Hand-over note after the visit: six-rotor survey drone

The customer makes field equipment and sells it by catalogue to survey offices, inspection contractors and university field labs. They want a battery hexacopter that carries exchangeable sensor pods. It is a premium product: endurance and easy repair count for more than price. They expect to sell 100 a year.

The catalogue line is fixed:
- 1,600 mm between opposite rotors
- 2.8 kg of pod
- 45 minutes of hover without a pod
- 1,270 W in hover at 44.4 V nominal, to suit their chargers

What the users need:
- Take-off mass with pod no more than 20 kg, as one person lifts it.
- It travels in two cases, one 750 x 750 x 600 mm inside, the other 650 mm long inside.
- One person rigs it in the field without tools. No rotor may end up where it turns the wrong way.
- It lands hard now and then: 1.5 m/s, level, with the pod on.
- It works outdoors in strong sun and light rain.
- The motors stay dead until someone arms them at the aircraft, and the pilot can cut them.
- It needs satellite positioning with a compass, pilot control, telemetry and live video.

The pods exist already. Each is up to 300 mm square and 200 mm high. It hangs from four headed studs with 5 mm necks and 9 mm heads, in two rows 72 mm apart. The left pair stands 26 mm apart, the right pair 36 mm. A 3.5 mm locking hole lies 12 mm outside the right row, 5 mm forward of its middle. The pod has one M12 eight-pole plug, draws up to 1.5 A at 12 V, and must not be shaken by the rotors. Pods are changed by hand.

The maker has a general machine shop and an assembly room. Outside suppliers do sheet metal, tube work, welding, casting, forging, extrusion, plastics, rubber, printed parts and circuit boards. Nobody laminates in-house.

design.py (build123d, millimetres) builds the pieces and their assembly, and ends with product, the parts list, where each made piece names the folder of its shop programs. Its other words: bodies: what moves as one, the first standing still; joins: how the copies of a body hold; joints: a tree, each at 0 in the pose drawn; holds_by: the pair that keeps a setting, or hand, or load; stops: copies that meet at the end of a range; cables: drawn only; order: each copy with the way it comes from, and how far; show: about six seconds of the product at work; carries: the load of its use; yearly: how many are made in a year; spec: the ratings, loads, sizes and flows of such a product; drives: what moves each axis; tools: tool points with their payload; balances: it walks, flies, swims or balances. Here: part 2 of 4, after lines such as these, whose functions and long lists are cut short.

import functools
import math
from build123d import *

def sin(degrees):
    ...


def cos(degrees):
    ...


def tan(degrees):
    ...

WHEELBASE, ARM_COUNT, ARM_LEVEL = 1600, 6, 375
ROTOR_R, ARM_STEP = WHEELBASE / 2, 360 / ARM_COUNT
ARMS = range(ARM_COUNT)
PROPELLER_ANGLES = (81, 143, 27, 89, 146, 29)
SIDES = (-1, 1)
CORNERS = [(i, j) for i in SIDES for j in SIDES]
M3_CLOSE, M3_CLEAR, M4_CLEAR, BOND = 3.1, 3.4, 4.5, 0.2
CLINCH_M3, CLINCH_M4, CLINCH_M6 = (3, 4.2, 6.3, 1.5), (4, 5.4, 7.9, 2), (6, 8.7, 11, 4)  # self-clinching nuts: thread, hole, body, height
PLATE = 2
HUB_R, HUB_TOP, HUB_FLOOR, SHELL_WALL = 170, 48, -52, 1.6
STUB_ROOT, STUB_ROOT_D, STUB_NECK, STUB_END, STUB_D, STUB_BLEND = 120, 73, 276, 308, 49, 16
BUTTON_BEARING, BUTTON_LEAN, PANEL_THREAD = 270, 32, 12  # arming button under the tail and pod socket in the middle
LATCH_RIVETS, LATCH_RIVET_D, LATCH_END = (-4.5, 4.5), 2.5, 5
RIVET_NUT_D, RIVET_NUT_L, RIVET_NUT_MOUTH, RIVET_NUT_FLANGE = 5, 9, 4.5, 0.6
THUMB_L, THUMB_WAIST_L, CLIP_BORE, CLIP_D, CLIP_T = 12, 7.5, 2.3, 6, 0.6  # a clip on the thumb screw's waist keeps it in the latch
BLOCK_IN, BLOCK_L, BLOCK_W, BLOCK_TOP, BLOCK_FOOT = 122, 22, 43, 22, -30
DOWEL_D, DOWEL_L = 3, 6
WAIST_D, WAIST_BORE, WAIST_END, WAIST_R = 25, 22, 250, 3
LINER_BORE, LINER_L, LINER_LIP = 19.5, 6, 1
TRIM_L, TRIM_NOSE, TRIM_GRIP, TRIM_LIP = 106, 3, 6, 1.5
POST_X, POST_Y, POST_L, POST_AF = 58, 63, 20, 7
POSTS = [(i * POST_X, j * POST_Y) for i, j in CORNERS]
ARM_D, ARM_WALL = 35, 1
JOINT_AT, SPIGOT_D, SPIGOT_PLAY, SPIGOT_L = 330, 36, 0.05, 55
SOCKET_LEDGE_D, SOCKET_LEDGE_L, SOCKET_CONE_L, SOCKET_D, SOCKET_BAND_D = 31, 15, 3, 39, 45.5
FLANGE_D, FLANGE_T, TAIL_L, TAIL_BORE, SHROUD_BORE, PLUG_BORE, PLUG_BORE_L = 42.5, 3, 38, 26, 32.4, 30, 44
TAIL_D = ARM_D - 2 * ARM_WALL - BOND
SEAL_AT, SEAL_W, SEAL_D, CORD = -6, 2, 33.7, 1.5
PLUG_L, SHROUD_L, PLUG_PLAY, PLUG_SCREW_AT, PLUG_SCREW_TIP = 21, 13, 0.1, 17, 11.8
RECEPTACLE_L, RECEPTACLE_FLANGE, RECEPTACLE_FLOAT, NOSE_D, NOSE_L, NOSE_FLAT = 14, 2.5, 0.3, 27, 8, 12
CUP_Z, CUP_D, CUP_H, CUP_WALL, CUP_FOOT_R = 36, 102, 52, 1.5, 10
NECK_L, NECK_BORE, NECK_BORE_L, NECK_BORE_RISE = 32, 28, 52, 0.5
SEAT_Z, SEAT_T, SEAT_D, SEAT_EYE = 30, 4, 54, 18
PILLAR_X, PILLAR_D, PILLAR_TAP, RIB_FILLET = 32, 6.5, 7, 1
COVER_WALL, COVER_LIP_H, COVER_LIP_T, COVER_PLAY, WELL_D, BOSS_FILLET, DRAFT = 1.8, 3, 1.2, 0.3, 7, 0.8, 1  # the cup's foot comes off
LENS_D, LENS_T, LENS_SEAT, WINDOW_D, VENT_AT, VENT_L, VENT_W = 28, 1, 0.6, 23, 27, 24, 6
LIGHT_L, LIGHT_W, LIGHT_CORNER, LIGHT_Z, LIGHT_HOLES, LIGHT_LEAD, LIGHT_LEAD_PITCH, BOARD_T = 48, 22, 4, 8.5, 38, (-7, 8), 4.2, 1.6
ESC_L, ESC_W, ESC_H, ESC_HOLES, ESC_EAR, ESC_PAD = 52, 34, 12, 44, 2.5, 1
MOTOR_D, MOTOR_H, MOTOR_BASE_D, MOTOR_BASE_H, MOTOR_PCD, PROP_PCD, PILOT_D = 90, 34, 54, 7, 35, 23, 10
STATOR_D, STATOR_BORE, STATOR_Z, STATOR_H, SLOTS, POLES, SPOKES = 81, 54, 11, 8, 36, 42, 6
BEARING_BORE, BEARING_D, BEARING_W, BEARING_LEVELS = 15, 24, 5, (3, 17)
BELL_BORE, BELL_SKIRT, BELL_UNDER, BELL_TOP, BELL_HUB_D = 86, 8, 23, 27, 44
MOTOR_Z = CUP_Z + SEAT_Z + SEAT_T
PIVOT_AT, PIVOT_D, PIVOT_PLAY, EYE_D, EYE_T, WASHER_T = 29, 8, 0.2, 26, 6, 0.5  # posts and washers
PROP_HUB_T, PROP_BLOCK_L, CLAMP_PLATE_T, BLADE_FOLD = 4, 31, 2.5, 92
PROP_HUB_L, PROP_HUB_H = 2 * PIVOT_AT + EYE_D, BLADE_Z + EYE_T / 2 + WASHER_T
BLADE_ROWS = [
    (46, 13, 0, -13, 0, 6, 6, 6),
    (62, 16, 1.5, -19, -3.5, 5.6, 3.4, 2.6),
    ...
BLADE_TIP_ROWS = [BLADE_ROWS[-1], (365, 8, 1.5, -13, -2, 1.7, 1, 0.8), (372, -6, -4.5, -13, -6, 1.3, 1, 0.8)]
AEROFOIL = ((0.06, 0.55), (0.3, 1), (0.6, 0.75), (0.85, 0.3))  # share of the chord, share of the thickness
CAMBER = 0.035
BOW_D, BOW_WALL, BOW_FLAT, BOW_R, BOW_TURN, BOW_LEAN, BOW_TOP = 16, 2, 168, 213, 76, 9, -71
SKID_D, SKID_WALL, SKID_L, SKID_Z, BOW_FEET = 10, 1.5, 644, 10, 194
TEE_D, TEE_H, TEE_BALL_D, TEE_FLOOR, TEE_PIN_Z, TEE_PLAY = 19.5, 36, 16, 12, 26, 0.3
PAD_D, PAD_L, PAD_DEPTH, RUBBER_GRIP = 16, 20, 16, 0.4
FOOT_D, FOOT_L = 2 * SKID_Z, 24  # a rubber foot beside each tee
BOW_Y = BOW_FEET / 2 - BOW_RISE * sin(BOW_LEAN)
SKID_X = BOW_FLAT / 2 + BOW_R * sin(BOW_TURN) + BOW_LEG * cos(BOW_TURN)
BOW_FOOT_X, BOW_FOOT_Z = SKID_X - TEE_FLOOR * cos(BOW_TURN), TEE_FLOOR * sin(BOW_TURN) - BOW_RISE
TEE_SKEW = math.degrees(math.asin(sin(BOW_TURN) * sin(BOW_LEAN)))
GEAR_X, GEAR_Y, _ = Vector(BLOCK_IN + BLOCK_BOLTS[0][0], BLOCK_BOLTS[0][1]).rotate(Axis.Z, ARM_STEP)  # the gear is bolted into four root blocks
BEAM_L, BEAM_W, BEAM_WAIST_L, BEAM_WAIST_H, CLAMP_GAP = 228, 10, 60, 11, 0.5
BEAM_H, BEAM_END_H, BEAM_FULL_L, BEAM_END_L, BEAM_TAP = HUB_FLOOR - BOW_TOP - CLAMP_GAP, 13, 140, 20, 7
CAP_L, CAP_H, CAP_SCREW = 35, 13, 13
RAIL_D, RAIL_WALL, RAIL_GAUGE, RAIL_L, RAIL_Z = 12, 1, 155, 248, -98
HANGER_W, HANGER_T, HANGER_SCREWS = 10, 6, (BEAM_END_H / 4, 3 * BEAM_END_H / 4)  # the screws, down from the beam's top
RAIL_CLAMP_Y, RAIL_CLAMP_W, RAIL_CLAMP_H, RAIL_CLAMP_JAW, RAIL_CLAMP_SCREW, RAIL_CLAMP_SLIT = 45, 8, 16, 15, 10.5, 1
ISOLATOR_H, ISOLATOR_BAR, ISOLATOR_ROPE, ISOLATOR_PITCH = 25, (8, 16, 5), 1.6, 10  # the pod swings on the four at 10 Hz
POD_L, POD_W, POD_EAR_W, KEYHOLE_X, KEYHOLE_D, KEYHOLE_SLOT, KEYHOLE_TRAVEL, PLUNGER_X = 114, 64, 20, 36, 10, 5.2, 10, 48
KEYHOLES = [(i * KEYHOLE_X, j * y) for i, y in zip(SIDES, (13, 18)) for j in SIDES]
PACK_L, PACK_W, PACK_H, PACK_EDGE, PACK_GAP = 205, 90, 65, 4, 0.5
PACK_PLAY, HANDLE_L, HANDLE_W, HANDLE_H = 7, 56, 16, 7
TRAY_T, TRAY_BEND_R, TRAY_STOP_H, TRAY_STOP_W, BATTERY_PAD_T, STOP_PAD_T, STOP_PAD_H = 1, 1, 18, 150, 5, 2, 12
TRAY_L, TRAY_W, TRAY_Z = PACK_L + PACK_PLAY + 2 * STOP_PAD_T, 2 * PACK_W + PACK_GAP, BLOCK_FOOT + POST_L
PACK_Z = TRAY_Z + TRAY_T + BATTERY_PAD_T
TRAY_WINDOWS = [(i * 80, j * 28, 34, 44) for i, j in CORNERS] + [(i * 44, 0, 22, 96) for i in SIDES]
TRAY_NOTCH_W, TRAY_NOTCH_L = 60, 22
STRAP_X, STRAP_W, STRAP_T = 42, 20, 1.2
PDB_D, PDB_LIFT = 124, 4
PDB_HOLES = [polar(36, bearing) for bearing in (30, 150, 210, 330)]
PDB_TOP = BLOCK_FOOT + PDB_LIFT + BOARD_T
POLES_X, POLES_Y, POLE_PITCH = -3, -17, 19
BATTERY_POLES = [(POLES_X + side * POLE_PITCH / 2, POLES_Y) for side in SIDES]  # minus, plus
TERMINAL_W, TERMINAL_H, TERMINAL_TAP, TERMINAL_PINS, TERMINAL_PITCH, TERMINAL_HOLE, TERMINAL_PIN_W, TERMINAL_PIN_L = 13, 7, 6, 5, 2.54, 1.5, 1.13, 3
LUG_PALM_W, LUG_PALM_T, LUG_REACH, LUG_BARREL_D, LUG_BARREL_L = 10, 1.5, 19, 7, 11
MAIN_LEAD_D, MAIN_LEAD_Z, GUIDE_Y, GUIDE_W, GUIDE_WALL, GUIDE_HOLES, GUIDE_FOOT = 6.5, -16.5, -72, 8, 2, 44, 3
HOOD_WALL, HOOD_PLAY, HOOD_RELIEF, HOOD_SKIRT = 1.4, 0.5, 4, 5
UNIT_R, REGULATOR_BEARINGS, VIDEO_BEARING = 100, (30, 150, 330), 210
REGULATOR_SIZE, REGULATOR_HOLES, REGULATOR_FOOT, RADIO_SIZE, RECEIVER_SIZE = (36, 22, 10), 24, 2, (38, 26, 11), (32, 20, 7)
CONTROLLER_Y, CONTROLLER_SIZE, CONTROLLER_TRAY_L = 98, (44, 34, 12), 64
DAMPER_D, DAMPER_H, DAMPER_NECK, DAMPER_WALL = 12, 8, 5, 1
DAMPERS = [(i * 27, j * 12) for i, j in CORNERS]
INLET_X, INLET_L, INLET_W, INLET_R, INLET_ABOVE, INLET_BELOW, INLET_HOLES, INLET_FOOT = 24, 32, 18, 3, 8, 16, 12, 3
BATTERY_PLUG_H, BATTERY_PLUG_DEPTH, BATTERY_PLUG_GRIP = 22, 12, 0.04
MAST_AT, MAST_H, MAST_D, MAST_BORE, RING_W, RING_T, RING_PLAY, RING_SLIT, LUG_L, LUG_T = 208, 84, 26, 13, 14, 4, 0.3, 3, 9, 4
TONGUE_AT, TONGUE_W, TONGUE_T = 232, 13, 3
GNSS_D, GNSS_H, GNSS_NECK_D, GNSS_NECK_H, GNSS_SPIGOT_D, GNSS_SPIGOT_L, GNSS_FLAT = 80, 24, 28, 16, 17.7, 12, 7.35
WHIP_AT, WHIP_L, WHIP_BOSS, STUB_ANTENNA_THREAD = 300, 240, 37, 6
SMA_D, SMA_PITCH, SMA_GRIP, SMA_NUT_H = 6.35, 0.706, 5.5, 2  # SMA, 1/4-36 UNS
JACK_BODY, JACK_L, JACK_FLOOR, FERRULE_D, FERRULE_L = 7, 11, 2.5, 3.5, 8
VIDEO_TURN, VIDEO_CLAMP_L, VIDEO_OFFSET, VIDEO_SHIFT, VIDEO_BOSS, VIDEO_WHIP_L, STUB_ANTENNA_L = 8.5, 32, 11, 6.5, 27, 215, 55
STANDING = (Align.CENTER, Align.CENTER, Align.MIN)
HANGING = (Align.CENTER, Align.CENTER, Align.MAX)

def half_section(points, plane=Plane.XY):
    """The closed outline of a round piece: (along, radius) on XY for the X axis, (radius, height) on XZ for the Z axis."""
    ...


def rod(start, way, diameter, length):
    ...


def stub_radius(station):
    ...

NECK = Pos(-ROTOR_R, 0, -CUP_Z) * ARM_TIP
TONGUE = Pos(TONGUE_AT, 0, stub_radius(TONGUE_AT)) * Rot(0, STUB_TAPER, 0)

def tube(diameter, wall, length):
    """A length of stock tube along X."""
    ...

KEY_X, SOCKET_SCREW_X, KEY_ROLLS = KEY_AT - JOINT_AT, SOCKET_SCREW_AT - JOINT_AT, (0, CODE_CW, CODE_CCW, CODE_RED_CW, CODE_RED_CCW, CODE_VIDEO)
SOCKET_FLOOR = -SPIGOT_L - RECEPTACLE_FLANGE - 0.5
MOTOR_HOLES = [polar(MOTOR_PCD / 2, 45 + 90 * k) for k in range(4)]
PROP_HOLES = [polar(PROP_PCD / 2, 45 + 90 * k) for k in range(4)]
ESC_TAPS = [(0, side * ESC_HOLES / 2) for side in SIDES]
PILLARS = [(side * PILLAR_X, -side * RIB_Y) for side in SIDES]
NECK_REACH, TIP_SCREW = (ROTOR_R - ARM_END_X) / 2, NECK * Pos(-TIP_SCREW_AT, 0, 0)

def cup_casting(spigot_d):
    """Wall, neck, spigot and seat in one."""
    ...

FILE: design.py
def make_motor_cup():
    """Carries the motor, and cools the speed controller under it."""
    with BuildPart() as cup:
        add(cup_casting(TAIL_D))
        # The cables' way is set high, so that the tip screw finds a thick wall.
        add(rod((NECK * Pos(-NECK_L, 0, NECK_BORE_RISE)).position, NECK.x_axis.direction, NECK_BORE, NECK_BORE_L), mode=Mode.SUBTRACT)
        Hole(SEAT_EYE / 2)
        with Locations([Pos(x, y, SEAT_Z) * Rot(180, 0, 0) for x, y in MOTOR_HOLES]):
            CounterSinkHole(M4_CLEAR / 2, 9 / 2, SEAT_T, counter_sink_angle=90)
        with Locations(ESC_TAPS):
            Hole(3 / 2)
        with Locations([(x, y, CUP_FOOT_R) for x, y in PILLARS]):
            Cylinder(3 / 2, PILLAR_TAP, align=STANDING, mode=Mode.SUBTRACT)
        with Locations(TIP_SCREW):
            Cylinder(3 / 2, ARM_D, align=HANGING, mode=Mode.SUBTRACT)
    return cup.part


def cover_body(inset):
    """The cup's rounded foot as a solid."""
    with BuildPart() as body:
        with BuildSketch(Plane.XZ):
            with BuildLine():
                foot = CenterArc((CUP_D / 2 - CUP_FOOT_R, CUP_FOOT_R), CUP_FOOT_R - inset, -90, 90)
                Polyline(foot @ 1, (0, CUP_FOOT_R), (0, inset), foot @ 0)
            make_face()
        revolve(axis=Axis.Z)
    return body.part


def cover_openings():
    """Screw wells, vents and the light's window, all open downward."""
    well = CUP_FOOT_R - COVER_WALL
    with BuildPart() as openings:
        with Locations(PILLARS):
            Cone(WELL_D / 2 + well * tan(DRAFT), WELL_D / 2, well, align=STANDING)
            Cylinder(M3_CLEAR / 2, CUP_FOOT_R, align=STANDING)
        with BuildSketch():
            Circle(WINDOW_D / 2)
            with Locations([(side * VENT_AT, 0) for side in SIDES]):
                SlotOverall(VENT_L, VENT_W, rotation=90)
        extrude(amount=COVER_WALL)
    return openings.part


def make_cup_cover():
    """Closes the cup from below, and carries the light."""
    lip, top, boss = CUP_D / 2 - CUP_WALL - COVER_PLAY, CUP_FOOT_R + COVER_LIP_H, WELL_D / 2 + COVER_WALL - 0.3
    with BuildPart() as cover:
        add(cover_body(0))
        add(cover_body(COVER_WALL), mode=Mode.SUBTRACT)
        revolve(half_section([(lip - COVER_LIP_T - 0.2, CUP_FOOT_R / 2), (lip + 0.3, CUP_FOOT_R / 2), (lip + 0.3, CUP_FOOT_R), (lip, CUP_FOOT_R), (lip - 0.3, top), (lip - COVER_LIP_T, top)], Plane.XZ), Axis.Z)
        with Locations([(x, y, COVER_WALL / 2) for x, y in PILLARS]):
            Cone(boss + CUP_FOOT_R * tan(DRAFT), boss, CUP_FOOT_R - COVER_WALL / 2, align=STANDING)
        fillet([edge for edge in cover.edges(Select.LAST) if edge.bounding_box().max.Z < 2 * COVER_WALL and min(math.dist(tuple(edge @ 0.5)[:2], spot) for spot in PILLARS) < boss + 0.3], BOSS_FILLET)
        with Locations([(0, side * LIGHT_HOLES / 2, COVER_WALL) for side in SIDES]):
            Cone(2.5 + LIGHT_Z * tan(DRAFT), 2.5, LIGHT_Z - COVER_WALL, align=STANDING)
            fillet(cover.edges(Select.LAST).filter_by(GeomType.CIRCLE).group_by(Axis.Z)[0], BOSS_FILLET)
            Cone(0.85, 0.92, LIGHT_Z, align=STANDING, mode=Mode.SUBTRACT)
        with Locations((0, 0, COVER_WALL - LENS_SEAT)):
            Cylinder((LENS_D + 2 * BOND) / 2, COVER_WALL, align=STANDING, mode=Mode.SUBTRACT)
        add(cover_openings(), mode=Mode.SUBTRACT)
    return cover.part


def make_light_board():
    with BuildPart() as board:
        with BuildSketch():
            RectangleRounded(LIGHT_W, LIGHT_L, LIGHT_CORNER)
            with GridLocations(0, LIGHT_HOLES, 1, 2):
                Circle(2.5 / 2, mode=Mode.SUBTRACT)
        extrude(amount=BOARD_T)
    return board.part


def make_light_lens():
    with BuildPart() as lens:
        Cylinder(LENS_D / 2, LENS_T, align=STANDING)
    return lens.part


# Propeller

def make_propeller_hub():
    """A blade's eye lies between two PTFE faces, which take its thrust and its flap moment. An O-ring under it, outside that path, gives the friction for folding."""
    with BuildPart() as hub:
        with BuildSketch():
            SlotOverall(PROP_HUB_L, EYE_D)
        extrude(amount=PROP_HUB_T)
        Box(PROP_BLOCK_L, EYE_D, PROP_HUB_H, align=STANDING)
        with GridLocations(2 * PIVOT_AT, 0, 2, 1):
            Cylinder(PIVOT_D / 2, PROP_HUB_H, align=STANDING)
            Hole(4 / 2)
        Hole(PILOT_D / 2)
        with Locations(PROP_HOLES):
            Hole(M3_CLEAR / 2)
    return hub.part


def make_clamp_plate():
    with BuildPart() as plate:
        with BuildSketch():
            SlotOverall(PROP_HUB_L, EYE_D)
            Circle(PILOT_D / 2, mode=Mode.SUBTRACT)
            with GridLocations(2 * PIVOT_AT, 0, 2, 1):
                Circle(M4_CLEAR / 2, mode=Mode.SUBTRACT)
            with Locations(PROP_HOLES):
                Circle(M3_CLEAR / 2, mode=Mode.SUBTRACT)
        extrude(amount=CLAMP_PLATE_T)
    return plate.part


def blade_lines(row):
    """Points of one blade section from leading to trailing edge: on its back, and on its face."""
    radius, lead_y, lead_z, trail_y, trail_z, thickness, nose, tail = row
    camber = CAMBER * (lead_y - trail_y) * (1 - nose / thickness)
    back, face = [], []
    for share, full in ((0, 0), *AEROFOIL, (1, 0)):
        land = nose + (tail - nose) * share
        middle = Vector(radius - PIVOT_AT, lead_y + (trail_y - lead_y) * share, lead_z + (trail_z - lead_z) * share + 4 * camber * share * (1 - share))
        half = Vector(0, 0, (land + (thickness - land) * full) / 2)
        back.append(middle + half)
        face.append(middle - half)
    return back, face


def blade_section(row):
    back, face = blade_lines(row)
    shares = [0, *(share for share, _ in AEROFOIL), 1]
    return Face(Wire([Edge.make_spline(back, parameters=shares), Edge.make_line(back[-1], face[-1]), Edge.make_spline(face, parameters=shares), Edge.make_line(face[0], back[0])]))


@functools.cache
def make_blade_ccw():
    """Bought in matched, balanced pairs. Turns anticlockwise seen from above."""
    with BuildPart() as blade:
        with BuildSketch():
            Circle(EYE_D / 2)
            Rectangle(BLADE_ROWS[0][0] - PIVOT_AT, EYE_D, align=(Align.MIN, Align.CENTER))
            Circle((PIVOT_D + PIVOT_PLAY) / 2, mode=Mode.SUBTRACT)
        extrude(amount=EYE_T / 2, both=True)
        loft([blade_section(row) for row in BLADE_ROWS])
        loft([blade_section(row) for row in BLADE_TIP_ROWS])
    return blade.part


def make_blade_cw():
    with BuildPart() as blade:
        add(mirror(make_blade_ccw(), Plane.XZ, mode=Mode.PRIVATE))
    return blade.part


# Landing gear and pod mount

def leg_way(i, j):
    """Up the leg on side i of the bow at end j."""
    return Vector(-i * cos(BOW_TURN), -j * sin(BOW_TURN) * sin(BOW_LEAN), sin(BOW_TURN) * cos(BOW_LEAN))


def tee(i, j):
    up, inboard = leg_way(i, j), Vector(0, -j, 0)
    return Plane((i * SKID_X, j * BOW_FEET / 2, SKID_Z), x_dir=inboard - up * inboard.dot(up), z_dir=up).location


def bow(side):
    return Pos(0, 0, ARM_LEVEL) * Rot(0, 0, 90 - 90 * side) * Pos(0, BOW_Y, BOW_TOP) * Rot(BOW_LEAN, 0, 0)


TEE_PIN = Pos(0, 0, TEE_PIN_Z) * Rot(0, 90, 0)
BOW_PINS = [bow(1).inverse() * tee(side, 1) * TEE_PIN for side in SIDES]


def make_leg_bow():
    """The origin is the middle of its crown. A pin at each foot turns the tee's cross hole along the skid."""
    knee_x, knee_z = BOW_FLAT / 2 + BOW_R * sin(BOW_TURN), -BOW_R * (1 - cos(BOW_TURN))
    with BuildPart() as leg:
        with BuildLine(Plane.XZ):
            Line((-BOW_FOOT_X, BOW_FOOT_Z), (-knee_x, knee_z))
            RadiusArc((-knee_x, knee_z), (-BOW_FLAT / 2, 0), BOW_R)
            Line((-BOW_FLAT / 2, 0), (BOW_FLAT / 2, 0))
            RadiusArc((BOW_FLAT / 2, 0), (knee_x, knee_z), BOW_R)
            Line((knee_x, knee_z), (BOW_FOOT_X, BOW_FOOT_Z))
        with BuildSketch(Plane((-BOW_FOOT_X, 0, BOW_FOOT_Z), z_dir=(cos(BOW_TURN), 0, sin(BOW_TURN)))):
            Circle(BOW_D / 2)
            Circle(BOW_D / 2 - BOW_WALL, mode=Mode.SUBTRACT)
        sweep()
        with Locations(BOW_PINS):
            Cylinder(DOWEL_D / 2, BOW_D, align=STANDING, mode=Mode.SUBTRACT)
    return leg.part


def make_skid():
    return tube(SKID_D, SKID_WALL, SKID_L)


def make_skid_tee():
    """The origin lies on the skid's axis, Z up the leg."""
    ball, bore = TEE_BALL_D / 2, (BOW_D + BOND) / 2
    with BuildPart() as foot:
        with BuildSketch(Plane.XZ):
            with BuildLine():
                CenterArc((0, 0), ball, -90, 90)
                Polyline((ball, 0), (TEE_D / 2, TEE_FLOOR), (TEE_D / 2, TEE_H - 0.5), (TEE_D / 2 - 0.5, TEE_H), (bore + 0.4, TEE_H), (bore, TEE_H - 0.4), (bore, TEE_FLOOR), (0, TEE_FLOOR), (0, -ball))
            make_face()
        revolve(axis=Axis.Z)
        Cylinder((SKID_D + TEE_PLAY) / 2, 2 * TEE_D, rotation=(0, 90 - TEE_SKEW, 0), mode=Mode.SUBTRACT)
        add(rod((0, 0, 0), (0, 1, 0), 3, TEE_D), mode=Mode.SUBTRACT)
        with Locations(TEE_PIN):
            Cylinder(DOWEL_D / 2, TEE_D, align=STANDING, mode=Mode.SUBTRACT)
    return foot.part


def make_gear_beam():
    """Saddles for both bows, between the posts of two root blocks. The origin is the middle of its top face."""
    end, knee, full = BEAM_L / 2, BEAM_L / 2 - BEAM_END_L, BEAM_FULL_L / 2
    with BuildPart() as beam:
        with BuildSketch(Plane.YZ) as side_view:
            Polygon((-end, 0), (-end, -BEAM_END_H), (-knee, -BEAM_END_H), (-full, -BEAM_H), (full, -BEAM_H), (knee, -BEAM_END_H), (end, -BEAM_END_H), (end, 0), align=None)
            fillet([corner for corner in side_view.vertices() if abs(abs(corner.X) - knee) < 0.01], 20)
            with Locations([(side * BOW_Y, -BEAM_H - CLAMP_GAP) for side in SIDES]):
                Circle(BOW_D / 2, mode=Mode.SUBTRACT)
            with Locations((0, -BEAM_H)):
                RectangleRounded(BEAM_WAIST_L, 2 * (BEAM_H - BEAM_WAIST_H), 6, mode=Mode.SUBTRACT)
        extrude(amount=BEAM_W / 2, both=True)
        with GridLocations(0, 2 * GEAR_Y, 1, 2):
            Hole(M4_CLEAR / 2)
        with GridLocations(0, 2 * BOW_Y, 1, 2), GridLocations(0, 2 * CAP_SCREW, 1, 2):
            Hole(4 / 2)
        add([rod((0, side * end, -drop), (0, -side, 0), 3, BEAM_TAP) for side in SIDES for drop in HANGER_SCREWS], mode=Mode.SUBTRACT)
    return beam.part


def make_bow_cap():
    """The origin lies on the bow's axis."""
    with BuildPart() as cap:
        with BuildSketch(Plane.YZ):
            with Locations((0, -CLAMP_GAP)):
                Rectangle(CAP_L, CAP_H, align=(Align.CENTER, Align.MAX))
            Circle(BOW_D / 2, mode=Mode.SUBTRACT)
        extrude(amount=BEAM_W / 2, both=True)
        with GridLocations(0, 2 * CAP_SCREW, 1, 2):
            Hole(M4_CLEAR / 2)
    return cap.part


HANGER_X, HANGER_TOP = RAIL_GAUGE / 2 - GEAR_X, HUB_FLOOR - RAIL_Z


def clamp_outline():
    """An eye for a rail, with a jaw toward +X."""
    with BuildSketch() as outline:
        Circle(RAIL_CLAMP_H / 2)
        Rectangle(RAIL_CLAMP_JAW, RAIL_CLAMP_H, align=(Align.MIN, Align.CENTER))
    return outline.sketch


def clamp_opening():
    with BuildSketch() as opening:
        Circle(RAIL_D / 2)
        Rectangle(RAIL_CLAMP_JAW, RAIL_CLAMP_SLIT, align=(Align.MIN, Align.CENTER))
    return opening.sketch


def hanger_outline():
    with BuildSketch() as outline:
        add(clamp_outline())
        with Locations((HANGER_X, 0)):
            Rectangle(HANGER_W, HANGER_TOP, align=(Align.CENTER, Align.MIN))
        fillet([corner for corner in outline.vertices() if 0 < corner.Y < HANGER_TOP - 1 and abs(abs(corner.X - HANGER_X) - HANGER_W / 2) < 0.01], 3)
        fillet(outline.vertices().group_by(Axis.Y)[-1], 2)
    return outline.sketch


def make_rail_hanger():
    """Two screws hold it to the end of a gear beam, and a third draws it shut on the rail, so that all four share a shove. The origin lies on the rail's axis."""
    with BuildPart() as hanger:
        with BuildSketch(Plane.XZ):
            add(hanger_outline())
            add(clamp_opening(), mode=Mode.SUBTRACT)
            with Locations([(HANGER_X, HANGER_TOP - drop) for drop in HANGER_SCREWS]):
                Circle(M3_CLEAR / 2, mode=Mode.SUBTRACT)
        extrude(amount=HANGER_T / 2, both=True)
        with Locations((RAIL_CLAMP_SCREW, 0, 0)):
            Cylinder(3 / 2, RAIL_CLAMP_H, align=STANDING, mode=Mode.SUBTRACT)
            Cylinder(M3_CLEAR / 2, RAIL_CLAMP_H, align=HANGING, mode=Mode.SUBTRACT)
    return hanger.part


def make_payload_rail():
    return tube(RAIL_D, RAIL_WALL, RAIL_L)


def make_rail_clamp():
    """One screw passes both jaws into an isolator, and draws the slit shut. The rail runs along Y."""
    with BuildPart() as clamp:
        with BuildSketch(Plane.XZ):
            add(clamp_outline())
            add(clamp_opening(), mode=Mode.SUBTRACT)
        extrude(amount=RAIL_CLAMP_W / 2, both=True)
        with Locations((RAIL_CLAMP_SCREW, 0, 0)):
            Hole(M3_CLEAR / 2)
    return clamp.part


POD_SCREWS = [(i * (RAIL_GAUGE / 2 - RAIL_CLAMP_SCREW), j * RAIL_CLAMP_Y) for i, j in CORNERS]


def make_pod_plate():
    """A pod's four studs slide into the keyholes, and the plunger locks it. The left pair stands closer, so it goes in one way only."""
    with BuildPart() as plate:
        with BuildSketch() as plan:
            Rectangle(POD_L, POD_W)
            for (i, j), screw_at in zip(CORNERS, POD_SCREWS):
                SlotCenterPoint((i * POD_L / 2, j * POD_W / 2), screw_at, POD_EAR_W)
            fillet([corner for corner in plan.vertices() if min(abs(abs(corner.X) - POD_L / 2), abs(abs(corner.Y) - POD_W / 2)) < 0.01], 10)
            RectangleRounded(46, 42, 8, mode=Mode.SUBTRACT)
            with Locations([(x, y + KEYHOLE_TRAVEL / 2) for x, y in KEYHOLES]):
                Circle(KEYHOLE_D / 2, mode=Mode.SUBTRACT)
            with Locations(KEYHOLES):
                SlotCenterToCenter(KEYHOLE_TRAVEL, KEYHOLE_SLOT, rotation=90, mode=Mode.SUBTRACT)
            with Locations(POD_SCREWS):
                Circle(M3_CLEAR / 2, mode=Mode.SUBTRACT)
            with Locations((PLUNGER_X, 0)):
                Circle(CLINCH_M6[1] / 2, mode=Mode.SUBTRACT)
        extrude(amount=PLATE)
    return plate.part


# Battery tray and electrics

def tray_outline(length, post_hole, windows=TRAY_WINDOWS):
    with BuildSketch() as plan:
        RectangleRounded(length, TRAY_W, 6)
        for x, y, across, along in windows:
            with Locations((x, y)):
                RectangleRounded(across, along, 6, mode=Mode.SUBTRACT)
        with Locations([(0, side * TRAY_W / 2) for side in SIDES]):
            RectangleRounded(TRAY_NOTCH_W, 2 * TRAY_NOTCH_L, 6, mode=Mode.SUBTRACT)
        with Locations(POSTS):
            Circle(post_hole / 2, mode=Mode.SUBTRACT)
    return plan.sketch


TRAY_FLAT = TRAY_L - 2 * TRAY_BEND_R


def make_battery_tray():
    with BuildPart() as tray:
        extrude(tray_outline(TRAY_FLAT, M4_CLEAR), TRAY_T)
        with BuildSketch(Plane.XZ):
            with Locations((TRAY_FLAT / 2, TRAY_BEND_R + TRAY_T)):
                Circle(TRAY_BEND_R + TRAY_T)
                Circle(TRAY_BEND_R, mode=Mode.SUBTRACT)
                Rectangle(TRAY_STOP_H, TRAY_STOP_H, align=(Align.MIN, Align.MAX), mode=Mode.INTERSECT)
            with Locations((TRAY_L / 2, TRAY_BEND_R + TRAY_T)):
                Rectangle(TRAY_T, TRAY_STOP_H - TRAY_BEND_R - TRAY_T, align=(Align.MIN, Align.MIN))
            mirror(about=Plane.YZ)
        extrude(amount=TRAY_STOP_W / 2, both=True)
        fillet(tray.edges().filter_by(Axis.X).group_by(Axis.Z)[-1], 4)
    return tray.part


def make_battery_pad():
    """Covers the tray's windows, so that nothing falls on the board when the packs are out."""
    with BuildPart() as pad:
        extrude(tray_outline(PACK_L + PACK_PLAY - 2, 10, windows=()), BATTERY_PAD_T)
    return pad.part


def make_stop_pad():
    with BuildPart() as pad:
        with BuildSketch():
            RectangleRounded(STOP_PAD_H, TRAY_STOP_W, 4)
        extrude(amount=STOP_PAD_T)
    return pad.part


def make_controller_tray():
    """Steel, so that its mass and the controller's, 63 g on four dampers of 0.08 N/mm, swing at 11 Hz: under the arms' modes, and a sixth of the rotors' shaking passes in hover."""
    with BuildPart() as tray:
        with BuildSketch():
            RectangleRounded(CONTROLLER_TRAY_L, CONTROLLER_SIZE[1], 5)
            with Locations(DAMPERS):
                Circle(DAMPER_NECK / 2, mode=Mode.SUBTRACT)
        extrude(amount=PLATE)
    return tray.part


def make_terminal_cover():
    """A hood with a room for each pole and its lug, on a guide that both main leads snap into from below. The origin lies on the deck, between the poles."""
    eye, level, board, guide_y = MAIN_LEAD_D / 2 + 0.1, MAIN_LEAD_Z - BLOCK_FOOT, PDB_TOP - BLOCK_FOOT, GUIDE_Y - POLES_Y
    room, top, arch = TERMINAL_W + 2 * HOOD_PLAY, level + eye + GUIDE_WALL, level - GUIDE_WALL
    width, backward = POLE_PITCH + room + 2 * HOOD_WALL, (Align.CENTER, Align.MAX, Align.MIN)
    with BuildPart() as cover:
        with Locations((0, room / 2 + HOOD_WALL, board)):
            Box(width, room / 2 + HOOD_WALL + LUG_REACH, top - board, align=backward)
        fillet(cover.edges().filter_by(Axis.Y).group_by(Axis.Z)[-1], 1)
        with Locations((0, room / 2, 0)), GridLocations(POLE_PITCH, 0, 2, 1):
            Box(room, room + LUG_REACH, top - HOOD_WALL, align=backward, mode=Mode.SUBTRACT)
        with Locations((0, -HOOD_SKIRT, board)):
            Box(width, LUG_REACH, HOOD_RELIEF, align=backward, mode=Mode.SUBTRACT)
        with Locations((0, 0, arch)):
            Box(POLE_PITCH - room, -guide_y, top - arch, align=backward)
        with BuildSketch(Plane.XZ.offset(-guide_y)) as front:
            Rectangle(width, top, align=(Align.CENTER, Align.MIN))
            fillet(front.vertices().group_by(Axis.Y)[-1], 3)
            Rectangle(GUIDE_HOLES + GUIDE_W, GUIDE_FOOT, align=(Align.CENTER, Align.MIN))
            RectangleRounded(POLE_PITCH + 2 * (eye + 1), 2 * arch, 1, mode=Mode.SUBTRACT)
            with Locations((0, level)), GridLocations(POLE_PITCH, 0, 2, 1):
                Circle(eye, mode=Mode.SUBTRACT)
        extrude(amount=GUIDE_W / 2, both=True)
        with Locations((0, guide_y)), GridLocations(GUIDE_HOLES, 0, 2, 1):
            Hole(M3_CLEAR / 2)
    return cover.part


def make_distribution_board():
    with BuildPart() as board:
        with BuildSketch():
            Circle(PDB_D / 2)
            with Locations(PDB_HOLES):
                Circle(3.2 / 2, mode=Mode.SUBTRACT)
            with Locations(BATTERY_POLES), GridLocations(TERMINAL_PITCH, TERMINAL_PITCH, TERMINAL_PINS, TERMINAL_PINS):
                Circle(TERMINAL_HOLE / 2, mode=Mode.SUBTRACT)
        extrude(amount=BOARD_T)
    return board.part


# Antenna holders. Each has its origin on the axis of the stub or arm, X outward.

def pinch_lugs(radius, side):
    """Two lugs on the top (1) or the underside (-1) of a ring; the slit and screw hole that go through them; the screw's height."""
    level = side * (radius + RING_T + LUG_L / 2 - 1)
    with BuildPart() as lugs:
        with Locations((0, 0, level - side * RING_T / 2)):
            Box(RING_W, 2 * LUG_T + RING_SLIT, LUG_L + RING_T)
        fillet(lugs.edges().filter_by(Axis.Y).group_by(Axis.Z)[-1 if side > 0 else 0], 3)
    with BuildPart() as cuts:
        with Locations((0, 0, level)):
            Box(4 * RING_W, RING_SLIT, 2 * LUG_L + 2 * RING_T)
            Cylinder(M3_CLEAR / 2, 4 * LUG_T, rotation=(90, 0, 0))
    return lugs.part, cuts.part, level


GNSS_SCREW = Pos(0, -MAST_D / 2, MAST_H - GNSS_SPIGOT_L / 2) * Rot(90, 0, 0)


def keyed_round(diameter, flat):
    """A circle with a flat toward -Y."""
    with BuildSketch() as section:
        Circle(diameter / 2)
        with Locations((0, -flat)):
            Rectangle(diameter, diameter, align=(Align.CENTER, Align.MAX), mode=Mode.SUBTRACT)
    return section.sketch


def make_antenna_mast():
    """A screw through its tongue keeps it upright and on its station; the flat in its mouth turns the compass forward."""
    inner, outer = (stub_radius(MAST_AT + side * RING_W / 2) for side in SIDES)
    lugs, cuts, _ = pinch_lugs(stub_radius(MAST_AT), -1)
    tongue, reach, far = Pos(-MAST_AT, 0, 0) * TONGUE, TONGUE_AT - MAST_AT, 2 * MAST_D
    with BuildPart() as mast:
        revolve(half_section([(-RING_W / 2, 0), (-RING_W / 2, inner + RING_T), (RING_W / 2, outer + RING_T), (RING_W / 2, 0)]), Axis.X)
        add(lugs)
        Cylinder(MAST_D / 2, MAST_H, align=STANDING)
        with BuildSketch(Plane(tongue).offset(RIVET_NUT_FLANGE + TONGUE_T)):
            SlotCenterPoint((-reach / 2, 0), (0, 0), TONGUE_W)
        extrude(amount=-2 * TONGUE_T)
        revolve(half_section([(-far, 0), (-far, stub_radius(MAST_AT - far)), (far, stub_radius(MAST_AT + far)), (far, 0)]), Axis.X, mode=Mode.SUBTRACT)
        add(cuts, mode=Mode.SUBTRACT)
        with Locations(tongue * Pos(0, 0, RIVET_NUT_FLANGE)):
            Box(reach + 1, TONGUE_W - 4, 2 * TONGUE_T, align=HANGING, mode=Mode.SUBTRACT)
            Cylinder(M3_CLEAR / 2, 4 * TONGUE_T, mode=Mode.SUBTRACT)
        Cylinder(MAST_D / 2 - RING_T, MAST_H - GNSS_SPIGOT_L, align=STANDING, mode=Mode.SUBTRACT)
        extrude(Pos(0, 0, MAST_H) * keyed_round(GNSS_SPIGOT_D + RING_PLAY, GNSS_FLAT + RING_PLAY / 2), -GNSS_SPIGOT_L, mode=Mode.SUBTRACT)
        with Locations(GNSS_SCREW):
            Cylinder(M3_CLEAR / 2, MAST_D / 2, align=HANGING, mode=Mode.SUBTRACT)
    return mast.part


def jack_room():
    """A square pocket for an SMA jack, open to the ring's bore, with a slot for its lead. The origin lies on the boss's end."""
    tall = 3 * JACK_BODY
    with BuildPart() as room:
        Cylinder((SMA_D + RING_PLAY) / 2, JACK_FLOOR, align=STANDING)
        with Locations((0, 0, JACK_FLOOR)):
            Box(JACK_BODY + RING_PLAY, JACK_BODY + RING_PLAY, tall, align=STANDING)
            Box(JACK_BODY / 2 + FERRULE_L + 1, FERRULE_D + 0.5, tall, align=(Align.MAX, Align.CENTER, Align.MIN))
    return room.part


def make_whip_clamp():
    lugs, cuts, _ = pinch_lugs(STUB_D / 2, 1)
    with BuildPart() as clamp:
        Cylinder(STUB_D / 2 + RING_T, RING_W, rotation=(0, 90, 0))
        add(lugs)
        Box(RING_W, RING_W + 2, WHIP_BOSS, align=HANGING)
        fillet(clamp.edges().filter_by(Axis.Z).group_by(Axis.Z)[0], 3)
        Cylinder((STUB_D + RING_PLAY) / 2, RING_W, rotation=(0, 90, 0), mode=Mode.SUBTRACT)
        chamfer(clamp.edges().filter_by(GeomType.CIRCLE).filter_by(lambda edge: STUB_D / 2 < edge.radius < STUB_D / 2 + 1), 0.6)
        add(cuts, mode=Mode.SUBTRACT)
        add(Pos(0, 0, -WHIP_BOSS) * jack_room(), mode=Mode.SUBTRACT)
    return clamp.part


def make_arm_clamp():
    """A slit sleeve on the rear left arm, with the video antenna's boss beside its lugs."""
    lugs, cuts, _ = pinch_lugs(ARM_D / 2, -1)
    with BuildPart() as clamp:
        Cylinder(ARM_D / 2 + RING_T, VIDEO_CLAMP_L, rotation=(0, 90, 0))
        chamfer(clamp.edges().filter_by(GeomType.CIRCLE), RING_T / 2)
        add(Pos(-VIDEO_SHIFT, 0, 0) * lugs)
        with Locations((VIDEO_SHIFT, VIDEO_OFFSET, 0)):
            Cylinder(RING_W / 2, VIDEO_BOSS, align=HANGING)
        Cylinder((ARM_D + RING_PLAY) / 2, 2 * VIDEO_CLAMP_L, rotation=(0, 90, 0), mode=Mode.SUBTRACT)
        chamfer(clamp.edges().filter_by(GeomType.CIRCLE).filter_by(lambda edge: ARM_D / 2 < edge.radius < ARM_D / 2 + 1), 0.6)
        add([Pos(-VIDEO_SHIFT, 0, 0) * cuts, Pos(VIDEO_SHIFT, VIDEO_OFFSET, -VIDEO_BOSS) * jack_room()], mode=Mode.SUBTRACT)
    return clamp.part

# Bought: the motor, with its origin in the middle of its foot. Its bearings are drawn as two plain rings

def make_motor_base():
    top = BEARING_LEVELS[1] + BEARING_W
    with BuildPart() as base:
        Cylinder(MOTOR_BASE_D / 2, MOTOR_BASE_H, align=STANDING)
        with Locations(MOTOR_HOLES):
            Hole(4 / 2)
        with BuildSketch(Plane.XY.offset(STATOR_Z)):
            Circle(STATOR_BORE / 2)
            with PolarLocations(19.5, SPOKES):
                Circle(5, mode=Mode.SUBTRACT)
        extrude(amount=STATOR_H)
        Cylinder(BEARING_D / 2 + 2, top, align=STANDING)
        Hole(BEARING_D / 2 - 1)
        Cylinder(BEARING_D / 2, BEARING_LEVELS[0] + BEARING_W, align=STANDING, mode=Mode.SUBTRACT)
        with Locations((0, 0, top)):
            Cylinder(BEARING_D / 2, BEARING_W, align=HANGING, mode=Mode.SUBTRACT)
    return base.part


def stator_teeth():
    with BuildSketch(Plane.XY.offset(STATOR_Z)) as teeth:
        Circle(STATOR_BORE / 2 + 2.5)
        with PolarLocations(STATOR_D / 2 - 6.5, SLOTS):
            Rectangle(11, 2.2)
        with PolarLocations(STATOR_D / 2 - 0.7, SLOTS):
            Rectangle(1.2, 5.4)
        Circle(STATOR_BORE / 2, mode=Mode.SUBTRACT)
    return teeth.sketch


def make_motor_stator():
    with BuildPart() as stator:
        extrude(stator_teeth(), STATOR_H)
    return stator.part


def make_motor_winding():
    middle = STATOR_Z + STATOR_H / 2
    with BuildPart() as coil:
        with BuildSketch(Plane.YZ.offset(STATOR_BORE / 2 + 2.7)):
            with Locations((0, middle)):
                RectangleRounded(4.9, STATOR_H + 6, 2)
                Rectangle(2.2, STATOR_H, mode=Mode.SUBTRACT)
        extrude(amount=9)
    with BuildPart() as winding:
        with Locations((0, 0, STATOR_Z - 1)):
            Cylinder(STATOR_BORE / 2 + 4, 1.5, align=HANGING)
            Cylinder(STATOR_BORE / 2 + 1, 1.5, align=HANGING, mode=Mode.SUBTRACT)
        with PolarLocations(0, SLOTS):
            add(coil.part)
    return winding.part


def make_motor_bell():
    outside = MOTOR_D / 2
    with BuildPart() as bell:
        revolve(half_section([(PILOT_D / 2, BELL_UNDER), (BELL_HUB_D / 2, BELL_UNDER), (BELL_HUB_D / 2 + 1, BELL_UNDER + 1), (BELL_BORE / 2, BELL_UNDER + 1), (BELL_BORE / 2, BELL_SKIRT), (outside, BELL_SKIRT),
                              (outside, BELL_TOP - 2), (outside - 2, BELL_TOP), (BELL_HUB_D / 2, BELL_TOP), (BELL_HUB_D / 2 - 4, MOTOR_H), (PILOT_D / 2, MOTOR_H)], Plane.XZ), Axis.Z)
        with BuildSketch() as windows:
            Circle(outside - 5)
            Circle(BELL_HUB_D / 2 + 4, mode=Mode.SUBTRACT)
            with PolarLocations(outside / 2, SPOKES):
                Rectangle(outside, 4, mode=Mode.SUBTRACT)
            fillet(windows.vertices(), 3)
        extrude(amount=MOTOR_H, mode=Mode.SUBTRACT)
        with Locations(PROP_HOLES):
            Hole(3 / 2)
    return bell.part


def make_motor_magnets():
    with BuildPart() as magnets:
        with BuildSketch(Plane.XY.offset(STATOR_Z)):
            Circle(BELL_BORE / 2)
            Circle(STATOR_D / 2 + 0.5, mode=Mode.SUBTRACT)
            with PolarLocations(STATOR_D / 2 + 1, POLES):
                Rectangle(2, 1.2, mode=Mode.SUBTRACT)
        extrude(amount=STATOR_H)
    return magnets.part


def make_motor_shaft():
    """With the retainer that holds it from below."""
    seat, collar, low, high = BEARING_BORE / 2, BEARING_BORE / 2 + 1.2, BEARING_LEVELS[0], BEARING_LEVELS[1] + BEARING_W
    with BuildPart() as shaft:
        revolve(half_section([(3, low - 2), (collar, low - 2), (collar, low), (seat, low), (seat, high), (collar, high), (collar, BELL_UNDER), (PILOT_D / 2, BELL_UNDER), (PILOT_D / 2, MOTOR_H),
                              (PILOT_D / 2 - 0.02, MOTOR_H), (PILOT_D / 2 - 0.02, MOTOR_H + 3.5), (PILOT_D / 2 - 0.5, MOTOR_H + 4), (3, MOTOR_H + 4)], Plane.XZ), Axis.Z)
    return shaft.part


def ring(bore, outside, height):
    with BuildPart() as part:
        Cylinder(outside / 2, height, align=STANDING)
        Hole(bore / 2)
    return part.part



def make_speed_controller():
    """With a socket in each end. The origin lies on the face of its ears."""
    with BuildPart() as esc:
        with Locations((0, 0, -ESC_PAD)):
            Box(ESC_L, ESC_W, ESC_H, align=HANGING)
        fillet(esc.edges().filter_by(Axis.Z), 3)
        with Locations([(0, side * (ESC_HOLES / 2 - 0.5), 0) for side in SIDES]):
            Box(9, ESC_HOLES - ESC_W - 1, ESC_EAR, align=HANGING)
        with GridLocations(0, ESC_HOLES, 1, 2):
            Hole(M3_CLEAR / 2)
        with Locations((0, 0, -ESC_PAD - ESC_H)), GridLocations(0, 5, 1, 6):
            Box(ESC_L - 10, 2, 2, mode=Mode.SUBTRACT)
        with Locations([(side * ESC_L / 2, 0, -ESC_PAD - ESC_H / 2) for side in SIDES]):
            Box(1.6, ESC_W - 8, ESC_H - 2, mode=Mode.SUBTRACT)
    return esc.part


def slab(length, width, height):
    with BuildPart() as part:
        Box(length, width, height, align=STANDING)
    return part.part


def cased_unit(size, holes=0):
    """A cased module with a socket in each end, and two sunk holes if it is screwed down."""
    length, width, height = size
    with BuildPart() as unit:
        Box(length, width, height, align=STANDING)
        fillet(unit.edges().filter_by(Axis.Z), 2)
        with Locations([(side * length / 2, 0, height / 2) for side in SIDES]):
            Box(1.6, width - 8, height - 4, mode=Mode.SUBTRACT)
        if holes:
            with Locations((0, 0, height)), GridLocations(holes, 0, 2, 1):
                CounterBoreHole(M3_CLEAR / 2, 6.5 / 2, height - REGULATOR_FOOT)
    return unit.part


# Contacts of the arm's plug: across, up, diameter
POWER_PINS, COAX_PIN = [(-7.5, -4, 3.5), (-2.5, -4, 3.5)], (0, 6, 3)
SIGNAL_PINS = [(6 + i * 1.4, -3 + j * 1.4, 1.2) for i, j in CORNERS]


def keyed_nose(play):
    """The section of the receptacle's nose on YZ, with its flat on top."""
    return Plane.YZ * Rot(0, 0, 180) * keyed_round(NOSE_D + play, NOSE_FLAT + play / 2)


def make_arm_plug():
    """A shroud round the pins leads the receptacle's nose in; its back bears on a shoulder in the spigot. Its mouth lies at the origin."""
    shroud, body = (SHROUD_BORE - PLUG_PLAY) / 2, (PLUG_BORE - PLUG_PLAY) / 2
    with BuildPart() as plug:
        revolve(half_section([(0, 0), (0, shroud), (SHROUD_L, shroud), (SHROUD_L, body), (PLUG_L - 0.5, body), (PLUG_L, body - 0.5), (PLUG_L, 0)]), Axis.X)
        extrude(keyed_nose(PLUG_PLAY), NOSE_L, mode=Mode.SUBTRACT)
        chamfer(plug.faces().sort_by(Axis.X)[0].inner_wires()[0].edges(), 0.8)
        for y, z, diameter in POWER_PINS + SIGNAL_PINS + [COAX_PIN]:
            add(rod((1, y, z), (1, 0, 0), diameter, NOSE_L - 1))
        with Locations((PLUG_SCREW_AT, 0, PLUG_SCREW_TIP)):
            Cylinder(M3_CLOSE / 2, body, align=STANDING, mode=Mode.SUBTRACT)
    return plug.part


def make_arm_receptacle():
    """It floats on the tip of one screw, and follows the plug's shroud. The origin lies under its flange."""
    body, flange = SOCKET_LEDGE_D / 2 - RECEPTACLE_FLOAT, SPIGOT_D / 2 - RECEPTACLE_FLOAT
    with BuildPart() as receptacle:
        revolve(half_section([(-RECEPTACLE_L, 0), (-RECEPTACLE_L, body - 0.5), (0.5 - RECEPTACLE_L, body), (0, body), (0, flange), (RECEPTACLE_FLANGE, flange), (RECEPTACLE_FLANGE, 0)]), Axis.X)
        extrude(keyed_nose(0), RECEPTACLE_FLANGE + NOSE_L)
        chamfer(receptacle.faces().sort_by(Axis.X)[-1].edges(), 0.8)
        for y, z, diameter in POWER_PINS + SIGNAL_PINS + [COAX_PIN]:
            add(rod((RECEPTACLE_FLANGE, y, z), (1, 0, 0), diameter + 0.2, NOSE_L), mode=Mode.SUBTRACT)
        with Locations((SOCKET_SCREW_X - SOCKET_FLOOR, 0, body - 2.5)):
            Cylinder(3 / 2 + RECEPTACLE_FLOAT, body, align=STANDING, mode=Mode.SUBTRACT)
    return receptacle.part


def make_battery_pack():
    """With a loop on top to lift it by."""
    with BuildPart() as pack:
        Box(PACK_L, PACK_W, PACK_H, align=STANDING)
        fillet(pack.edges(), PACK_EDGE)
        with BuildSketch(Plane.XZ), Locations((0, PACK_H)):
            SlotOverall(HANDLE_L, 2 * HANDLE_H)
            SlotOverall(HANDLE_L - 2 * STRAP_T, 2 * (HANDLE_H - STRAP_T), mode=Mode.SUBTRACT)
        extrude(amount=HANDLE_W / 2, both=True)
    return pack.part


def make_battery_terminal():
    """The origin lies on the board. The corners of its square pins cut into the plating of their holes."""
    with BuildPart() as terminal:
        Box(TERMINAL_W, TERMINAL_W, TERMINAL_H, align=STANDING)
        with Locations((0, 0, TERMINAL_H)):
            Hole(5 / 2, TERMINAL_TAP)
        with GridLocations(TERMINAL_PITCH, TERMINAL_PITCH, TERMINAL_PINS, TERMINAL_PINS):
            Box(TERMINAL_PIN_W, TERMINAL_PIN_W, TERMINAL_PIN_L, align=HANGING)
    return terminal.part


def make_cable_lug():
    """Its barrel points aft, level with the palm. The origin lies on the terminal."""
    level, neck = MAIN_LEAD_Z - PDB_TOP - TERMINAL_H, LUG_REACH - LUG_BARREL_L
    with BuildPart() as lug:
        with BuildSketch():
            Circle(LUG_PALM_W / 2)
            Rectangle(LUG_BARREL_D - 1, neck + 1, align=(Align.CENTER, Align.MAX))
            Circle(5.3 / 2, mode=Mode.SUBTRACT)
        extrude(amount=LUG_PALM_T)
        add(rod((0, -neck, level), (0, -1, 0), LUG_BARREL_D, LUG_BARREL_L))
        add(rod((0, -neck - 2, level), (0, -1, 0), LUG_BARREL_D - 2.5, LUG_BARREL_L), mode=Mode.SUBTRACT)
    return lug.part


def make_battery_strap():
    """A closed loop round the tray and both packs, from the tray's underside."""
    height = PACK_Z + PACK_H - TRAY_Z
    with BuildPart() as strap:
        with BuildSketch(Plane.YZ):
            for grow, mode in ((STRAP_T, Mode.ADD), (0, Mode.SUBTRACT)):
                with BuildSketch(mode=mode) as loop:
                    with Locations((0, height / 2)):
                        Rectangle(TRAY_W + 2 * grow, height + 2 * grow)
                    fillet(loop.vertices().group_by(Axis.Y)[-1], PACK_EDGE + grow)
        extrude(amount=STRAP_W / 2, both=True)
    return strap.part


def make_battery_inlet():
    """Two QS8 sockets on one flange, wired in series, mouths up. The origin lies on the deck, which they hang through."""
    with BuildPart() as inlet:
        with BuildSketch(Plane.XY.offset(-INLET_BELOW)), GridLocations(2 * INLET_X, 0, 2, 1):
            RectangleRounded(INLET_L, INLET_W, INLET_R)
        extrude(amount=INLET_BELOW + INLET_ABOVE)
        with BuildSketch():
            RectangleRounded(2 * INLET_X + INLET_L + 4, INLET_W + 3, INLET_R)
            with GridLocations(0, INLET_HOLES, 1, 2):
                Circle(M3_CLEAR / 2, mode=Mode.SUBTRACT)
        extrude(amount=INLET_FOOT)
        with Locations([(side * INLET_X, 0, INLET_ABOVE) for side in SIDES]):
            Box(INLET_L - 6, INLET_W - 6, BATTERY_PLUG_DEPTH + 0.5, align=HANGING, mode=Mode.SUBTRACT)
    return inlet.part


def make_battery_plug():
    """The origin lies in the socket's mouth."""
    with BuildPart() as plug:
        Box(INLET_L - 4, INLET_W - 4, BATTERY_PLUG_H, align=STANDING)
        fillet(plug.edges().filter_by(Axis.Z), INLET_R)
        Box(INLET_L - 6 + BATTERY_PLUG_GRIP, INLET_W - 6 + BATTERY_PLUG_GRIP, BATTERY_PLUG_DEPTH, align=HANGING)
    return plug.part


def make_edge_trim():
    """The origin lies in the middle of the deck's edge, Y into the deck."""
    with BuildPart() as trim:
        with BuildSketch(Plane.YZ) as section:
            with Locations((TRIM_GRIP, 0)):
                Rectangle(TRIM_NOSE + TRIM_GRIP, PLATE + 2 * TRIM_LIP, align=(Align.MAX, Align.CENTER))
                fillet(section.vertices().group_by(Axis.X)[0], 2)
                Rectangle(TRIM_GRIP, PLATE - RUBBER_GRIP / 2, align=(Align.MAX, Align.CENTER), mode=Mode.SUBTRACT)
        extrude(amount=TRIM_L / 2, both=True)
    return trim.part


def lathe_part(points):
    with BuildPart() as part:
        revolve(half_section(points, Plane.XZ), Axis.Z)
    return part.part


def make_gnss_antenna():
    """The origin lies on the shoulder of its keyed spigot, in whose end the lead is plugged."""
    with BuildPart() as antenna:
        with BuildSketch(Plane.XZ) as section:
            with Locations((0, GNSS_NECK_H)):
                Rectangle(GNSS_D / 2, GNSS_H, align=(Align.MIN, Align.MIN))
            fillet(section.vertices().group_by(Axis.X)[-1].sort_by(Axis.Y)[-1], 16)
            fillet(section.vertices().group_by(Axis.Y)[0].sort_by(Axis.X)[-1], 6)
        revolve(axis=Axis.Z)
        Cone(MAST_D / 2, GNSS_NECK_D / 2 + 2, GNSS_NECK_H, align=STANDING)
        extrude(keyed_round(GNSS_SPIGOT_D, GNSS_FLAT), -GNSS_SPIGOT_L)
        chamfer(antenna.faces().sort_by(Axis.Z)[0].edges(), 0.6)
        add(rod((0, -GNSS_FLAT, -GNSS_SPIGOT_L / 2), (0, 1, 0), 3, 6), mode=Mode.SUBTRACT)
        with Locations((0, 2, -GNSS_SPIGOT_L)):
            Box(10, 4.5, 4, align=STANDING, mode=Mode.SUBTRACT)
    return antenna.part


def make_antenna_jack():
    """A right-angle SMA bulkhead jack. The origin lies on the boss's end, as for the whips."""
    with BuildPart() as jack:
        with Locations((0, 0, JACK_FLOOR)):
            Box(JACK_BODY, JACK_BODY, JACK_BODY, align=STANDING)
            Cylinder(SMA_D / 2, JACK_L, align=HANGING)
        add(rod((-JACK_BODY / 2, 0, JACK_FLOOR + JACK_BODY / 2), (-1, 0, 0), FERRULE_D, FERRULE_L))
    return jack.part


def whip_antenna(length, base):
    """Its SMA plug screws onto the jack."""
    bore, floor = SMA_D / 2, JACK_FLOOR - JACK_L
    return lathe_part([(0, floor), (bore, floor), (bore, floor + SMA_GRIP), (6, floor + SMA_GRIP), (6, -base), (4, -base - 8), (3, -length / 2), (2.2, 8 - length), (3, 7 - length),
                       (3, 1 - length), (2, -length), (0, -length)])


def make_stub_antenna():
    stud = STUB_ANTENNA_THREAD / 2
    return lathe_part([(0, 7), (stud, 7), (stud, 0), (4.5, 0), (4.5, -10), (3, -14), (2.5, 1 - STUB_ANTENNA_L), (1.5, -STUB_ANTENNA_L), (0, -STUB_ANTENNA_L)])


def make_arming_button():
    stud = PANEL_THREAD / 2
    return lathe_part([(0, 13), (stud, 13), (stud, 0), (7.5, 0), (7.5, -1), (6.5, -2), (4.5, -2), (4.5, -3.5), (0, -4)])


def make_pod_socket():
    stud = PANEL_THREAD / 2
    return lathe_part([(0, 13), (stud, 13), (stud, 0), (7.5, 0), (7.5, -1.5), (stud, -1.5), (stud, -7), (4.8, -7), (4.8, -1), (0, -1)])


# Bought: standard parts

def hex_recess(across, top, depth):
    with BuildPart() as recess:
        with BuildSketch(Plane.XY.offset(top)):
            RegularPolygon(across / 2, 6, major_radius=False)
        extrude(amount=-depth)
    return recess.part


def screw(d, length, head, key):
    """A screw below the half outline of its head, with a hexagon socket."""
    top = max(z for _, z in head)
    with BuildPart() as part:
        revolve(half_section([(0, top), *head, (d / 2, 0.12 * d - length), (0.38 * d, -length), (0, -length)], Plane.XZ), Axis.Z)
        if key:
            add(hex_recess(key, top, 0.35 * d), mode=Mode.SUBTRACT)
    return part.part


def button_screw(d, length):
    r, h, key = {3: (2.85, 1.65, 2), 4: (3.8, 2.2, 2.5), 5: (4.75, 2.75, 3)}[d]
    return screw(d, length, [(0.45 * r, h), (0.75 * r, 0.7 * h), (r, 0.2 * h), (r, 0), (d / 2, 0)], key)


def cap_screw(d, length):
    r, key = {3: (2.75, 2.5), 4: (3.5, 3)}[d]
    return screw(d, length, [(0.9 * r, d), (r, 0.9 * d), (r, 0), (d / 2, 0)], key)


def hex_nut(d, across, height):
    with BuildPart() as nut:
        with BuildSketch():
            RegularPolygon(across / 2, 6, major_radius=False)
            Circle(d / 2, mode=Mode.SUBTRACT)
        extrude(amount=height)
    return nut.part


def make_tray_post():
    with BuildPart() as post:
        add(hex_recess(POST_AF, POST_L, POST_L))
        Cylinder(4 / 2, 8, align=HANGING)
        with Locations((0, 0, POST_L)):
            Cylinder(4 / 2, 9, align=HANGING, mode=Mode.SUBTRACT)
    return post.part


def make_damper():
    """A hollow ball with a neck and a flange at each end, drawn at its loaded height. The origin lies on the deck."""
    with BuildPart() as hollow:
        Sphere(DAMPER_D / 2 - DAMPER_WALL)
        Cylinder(DAMPER_D, DAMPER_H - 2 * DAMPER_WALL, mode=Mode.INTERSECT)
    with BuildPart() as damper:
        with Locations((0, 0, DAMPER_H / 2)):
            Sphere(DAMPER_D / 2)
            Cylinder(DAMPER_D, DAMPER_H, mode=Mode.INTERSECT)
            Cylinder(DAMPER_NECK / 2, DAMPER_H + 2 * PLATE)
            with Locations([(0, 0, side * (DAMPER_H / 2 + PLATE + 0.75)) for side in SIDES]):
                Cylinder(DAMPER_NECK / 2 + 1.2, 1.5)
            add(hollow.part, mode=Mode.SUBTRACT)
            Cylinder(DAMPER_NECK / 2 - 1, 2 * DAMPER_H, mode=Mode.SUBTRACT)
    return damper.part


def make_pod_isolator():
    """Two tapped bars joined by loops of wire rope, drawn at its loaded height. The origin lies under the lower bar."""
    width, _, height = ISOLATOR_BAR
    rise = ISOLATOR_H - height
    with BuildPart() as isolator:
        with BuildSketch(Plane.YZ.offset(width / 2)):
            with Locations([(side * ISOLATOR_PITCH / 2, height / 2) for side in SIDES]):
                Circle(ISOLATOR_ROPE / 2)
        revolve(axis=Axis((width / 2, 0, ISOLATOR_H / 2), (0, -1, 0)), revolution_arc=180)
        mirror(about=Plane.YZ)
        with Locations((0, 0, 0), (0, 0, rise)):
            Box(*ISOLATOR_BAR, align=STANDING)
        Hole(3 / 2)
    return isolator.part


def o_ring(bore, cord=CORD):
    with BuildPart() as part:
        Torus((bore + cord) / 2, cord / 2)
    return part.part


def clinch_nut(d, hole, body, height):
    return lathe_part([(d / 2, height), (body / 2, height), (body / 2, 0), (hole / 2, 0), (hole / 2, -0.9), (d / 2, -0.9)])


def grommet(bore, waist, flange, lip, grip):
    """The origin lies on one face of the wall that it sits in."""
    return lathe_part([(bore / 2, -lip), (flange / 2, -lip), (flange / 2, 0), (waist / 2, 0), (waist / 2, grip), (flange / 2, grip), (flange / 2, grip + lip), (bore / 2, grip + lip)])


def make_tube_liner():
    """Keeps the leads off the edge of a socket's cable way."""
    bore, outside, lip = LINER_BORE / 2, (WAIST_BORE - BOND) / 2, WAIST_D / 2
    return lathe_part([(bore + 0.5, -LINER_LIP), (lip, -LINER_LIP), (lip, 0), (outside, 0), (outside, LINER_L), (bore, LINER_L), (bore, 0)])


def spring_pin(length):
    r = DOWEL_D / 2 + 0.02
    return lathe_part([(0.9, 0), (1.2, 0), (r, 0.5), (r, length - 0.5), (1.2, length), (0.9, length)])


def make_rivet():
    r = LATCH_RIVET_D / 2
    return lathe_part([(0, 1.5), (1.3, 1.1), (2.2, 0), (r, 0), (r, -2.5), (2.2, -2.5), (1.3, -3.6), (0, -4)])


def make_rivet_nut():
    r, mouth = RIVET_NUT_D / 2, RIVET_NUT_D / 2 - 0.6
    return lathe_part([(mouth, RIVET_NUT_FLANGE), (4, RIVET_NUT_FLANGE), (4, 0), (r, 0), (r, -RIVET_NUT_L), (1.5, -RIVET_NUT_L), (1.5, -RIVET_NUT_MOUTH), (mouth, -RIVET_NUT_MOUTH)])


def make_thumb_screw():
    waist = CLIP_BORE / 2
    return lathe_part([(0, 2.5), (5.7, 2.5), (6, 2.2), (6, 0), (waist, 0), (waist, -THUMB_WAIST_L), (1.5, -THUMB_WAIST_L), (1.5, 0.4 - THUMB_L), (1.1, -THUMB_L), (0, -THUMB_L)])


def make_screw_clip():
    with BuildPart() as clip:
        with BuildSketch():
            Circle(CLIP_D / 2)
            Circle(CLIP_BORE / 2, mode=Mode.SUBTRACT)
            Rectangle(CLIP_D, 0.85 * CLIP_BORE, align=(Align.MIN, Align.CENTER), mode=Mode.SUBTRACT)
        extrude(amount=CLIP_T)
    return clip.part


def make_skid_foot():
    bore, outside = (SKID_D - RUBBER_GRIP) / 2, FOOT_D / 2
    return lathe_part([(bore, 0), (outside - 2, 0), (outside, 2), (outside, FOOT_L - 2), (outside - 2, FOOT_L), (bore, FOOT_L)])


def make_skid_pad():
    """The origin lies on the floor of its bore."""
    wall, bore, outside = PAD_L - PAD_DEPTH, (SKID_D - RUBBER_GRIP) / 2, PAD_D / 2
    return lathe_part([(0, 0), (bore, 0), (bore, -PAD_DEPTH), (outside - 1, -PAD_DEPTH), (outside, 3 - PAD_DEPTH), (outside, wall - 3), (outside - 3, wall), (0, wall)])


PLUNGER_THREAD_L = CLINCH_M6[3] + PLATE


def make_plunger():
    return lathe_part([(0, -PLUNGER_THREAD_L - 5), (1.5, -PLUNGER_THREAD_L - 5), (1.5, -PLUNGER_THREAD_L), (3, -PLUNGER_THREAD_L), (3, 0), (4.5, 0), (4.5, 7), (3, 7), (3, 10), (7, 12), (7, 15), (0, 16)])


# Places

HUB = Pos(0, 0, ARM_LEVEL)
FLIP, OUTWARD = Rot(180, 0, 0), Rot(0, 90, 0)


def arm(k):
    return HUB * Rot(0, 0, k * ARM_STEP)


def joint(k):
    return arm(k) * Pos(JOINT_AT, 0, 0)


def cup(k):
    return arm(k) * Pos(ROTOR_R, 0, CUP_Z)


def motor(k):
    return arm(k) * Pos(ROTOR_R, 0, MOTOR_Z)


def rotor(k):
    return motor(k) * Rot(0, 0, PROPELLER_ANGLES[k] - k * ARM_STEP)


def propeller(k):
    return rotor(k) * Pos(0, 0, MOTOR_H)


def pivot(k, j):
    return propeller(k) * Rot(0, 0, 180 * j) * Pos(PIVOT_AT, 0, 0)


def on_rail(side, y):
    """On a rail's axis, X inboard."""
    return HUB * Pos(side * RAIL_GAUGE / 2, y, RAIL_Z) * Rot(0, 0, 90 + 90 * side)


def on_deck(bearing):
    return HUB * Rot(0, 0, bearing) * Pos(UNIT_R, 0, BLOCK_FOOT)


BLADES = [(k, j) for k in ARMS for j in (0, 1)]
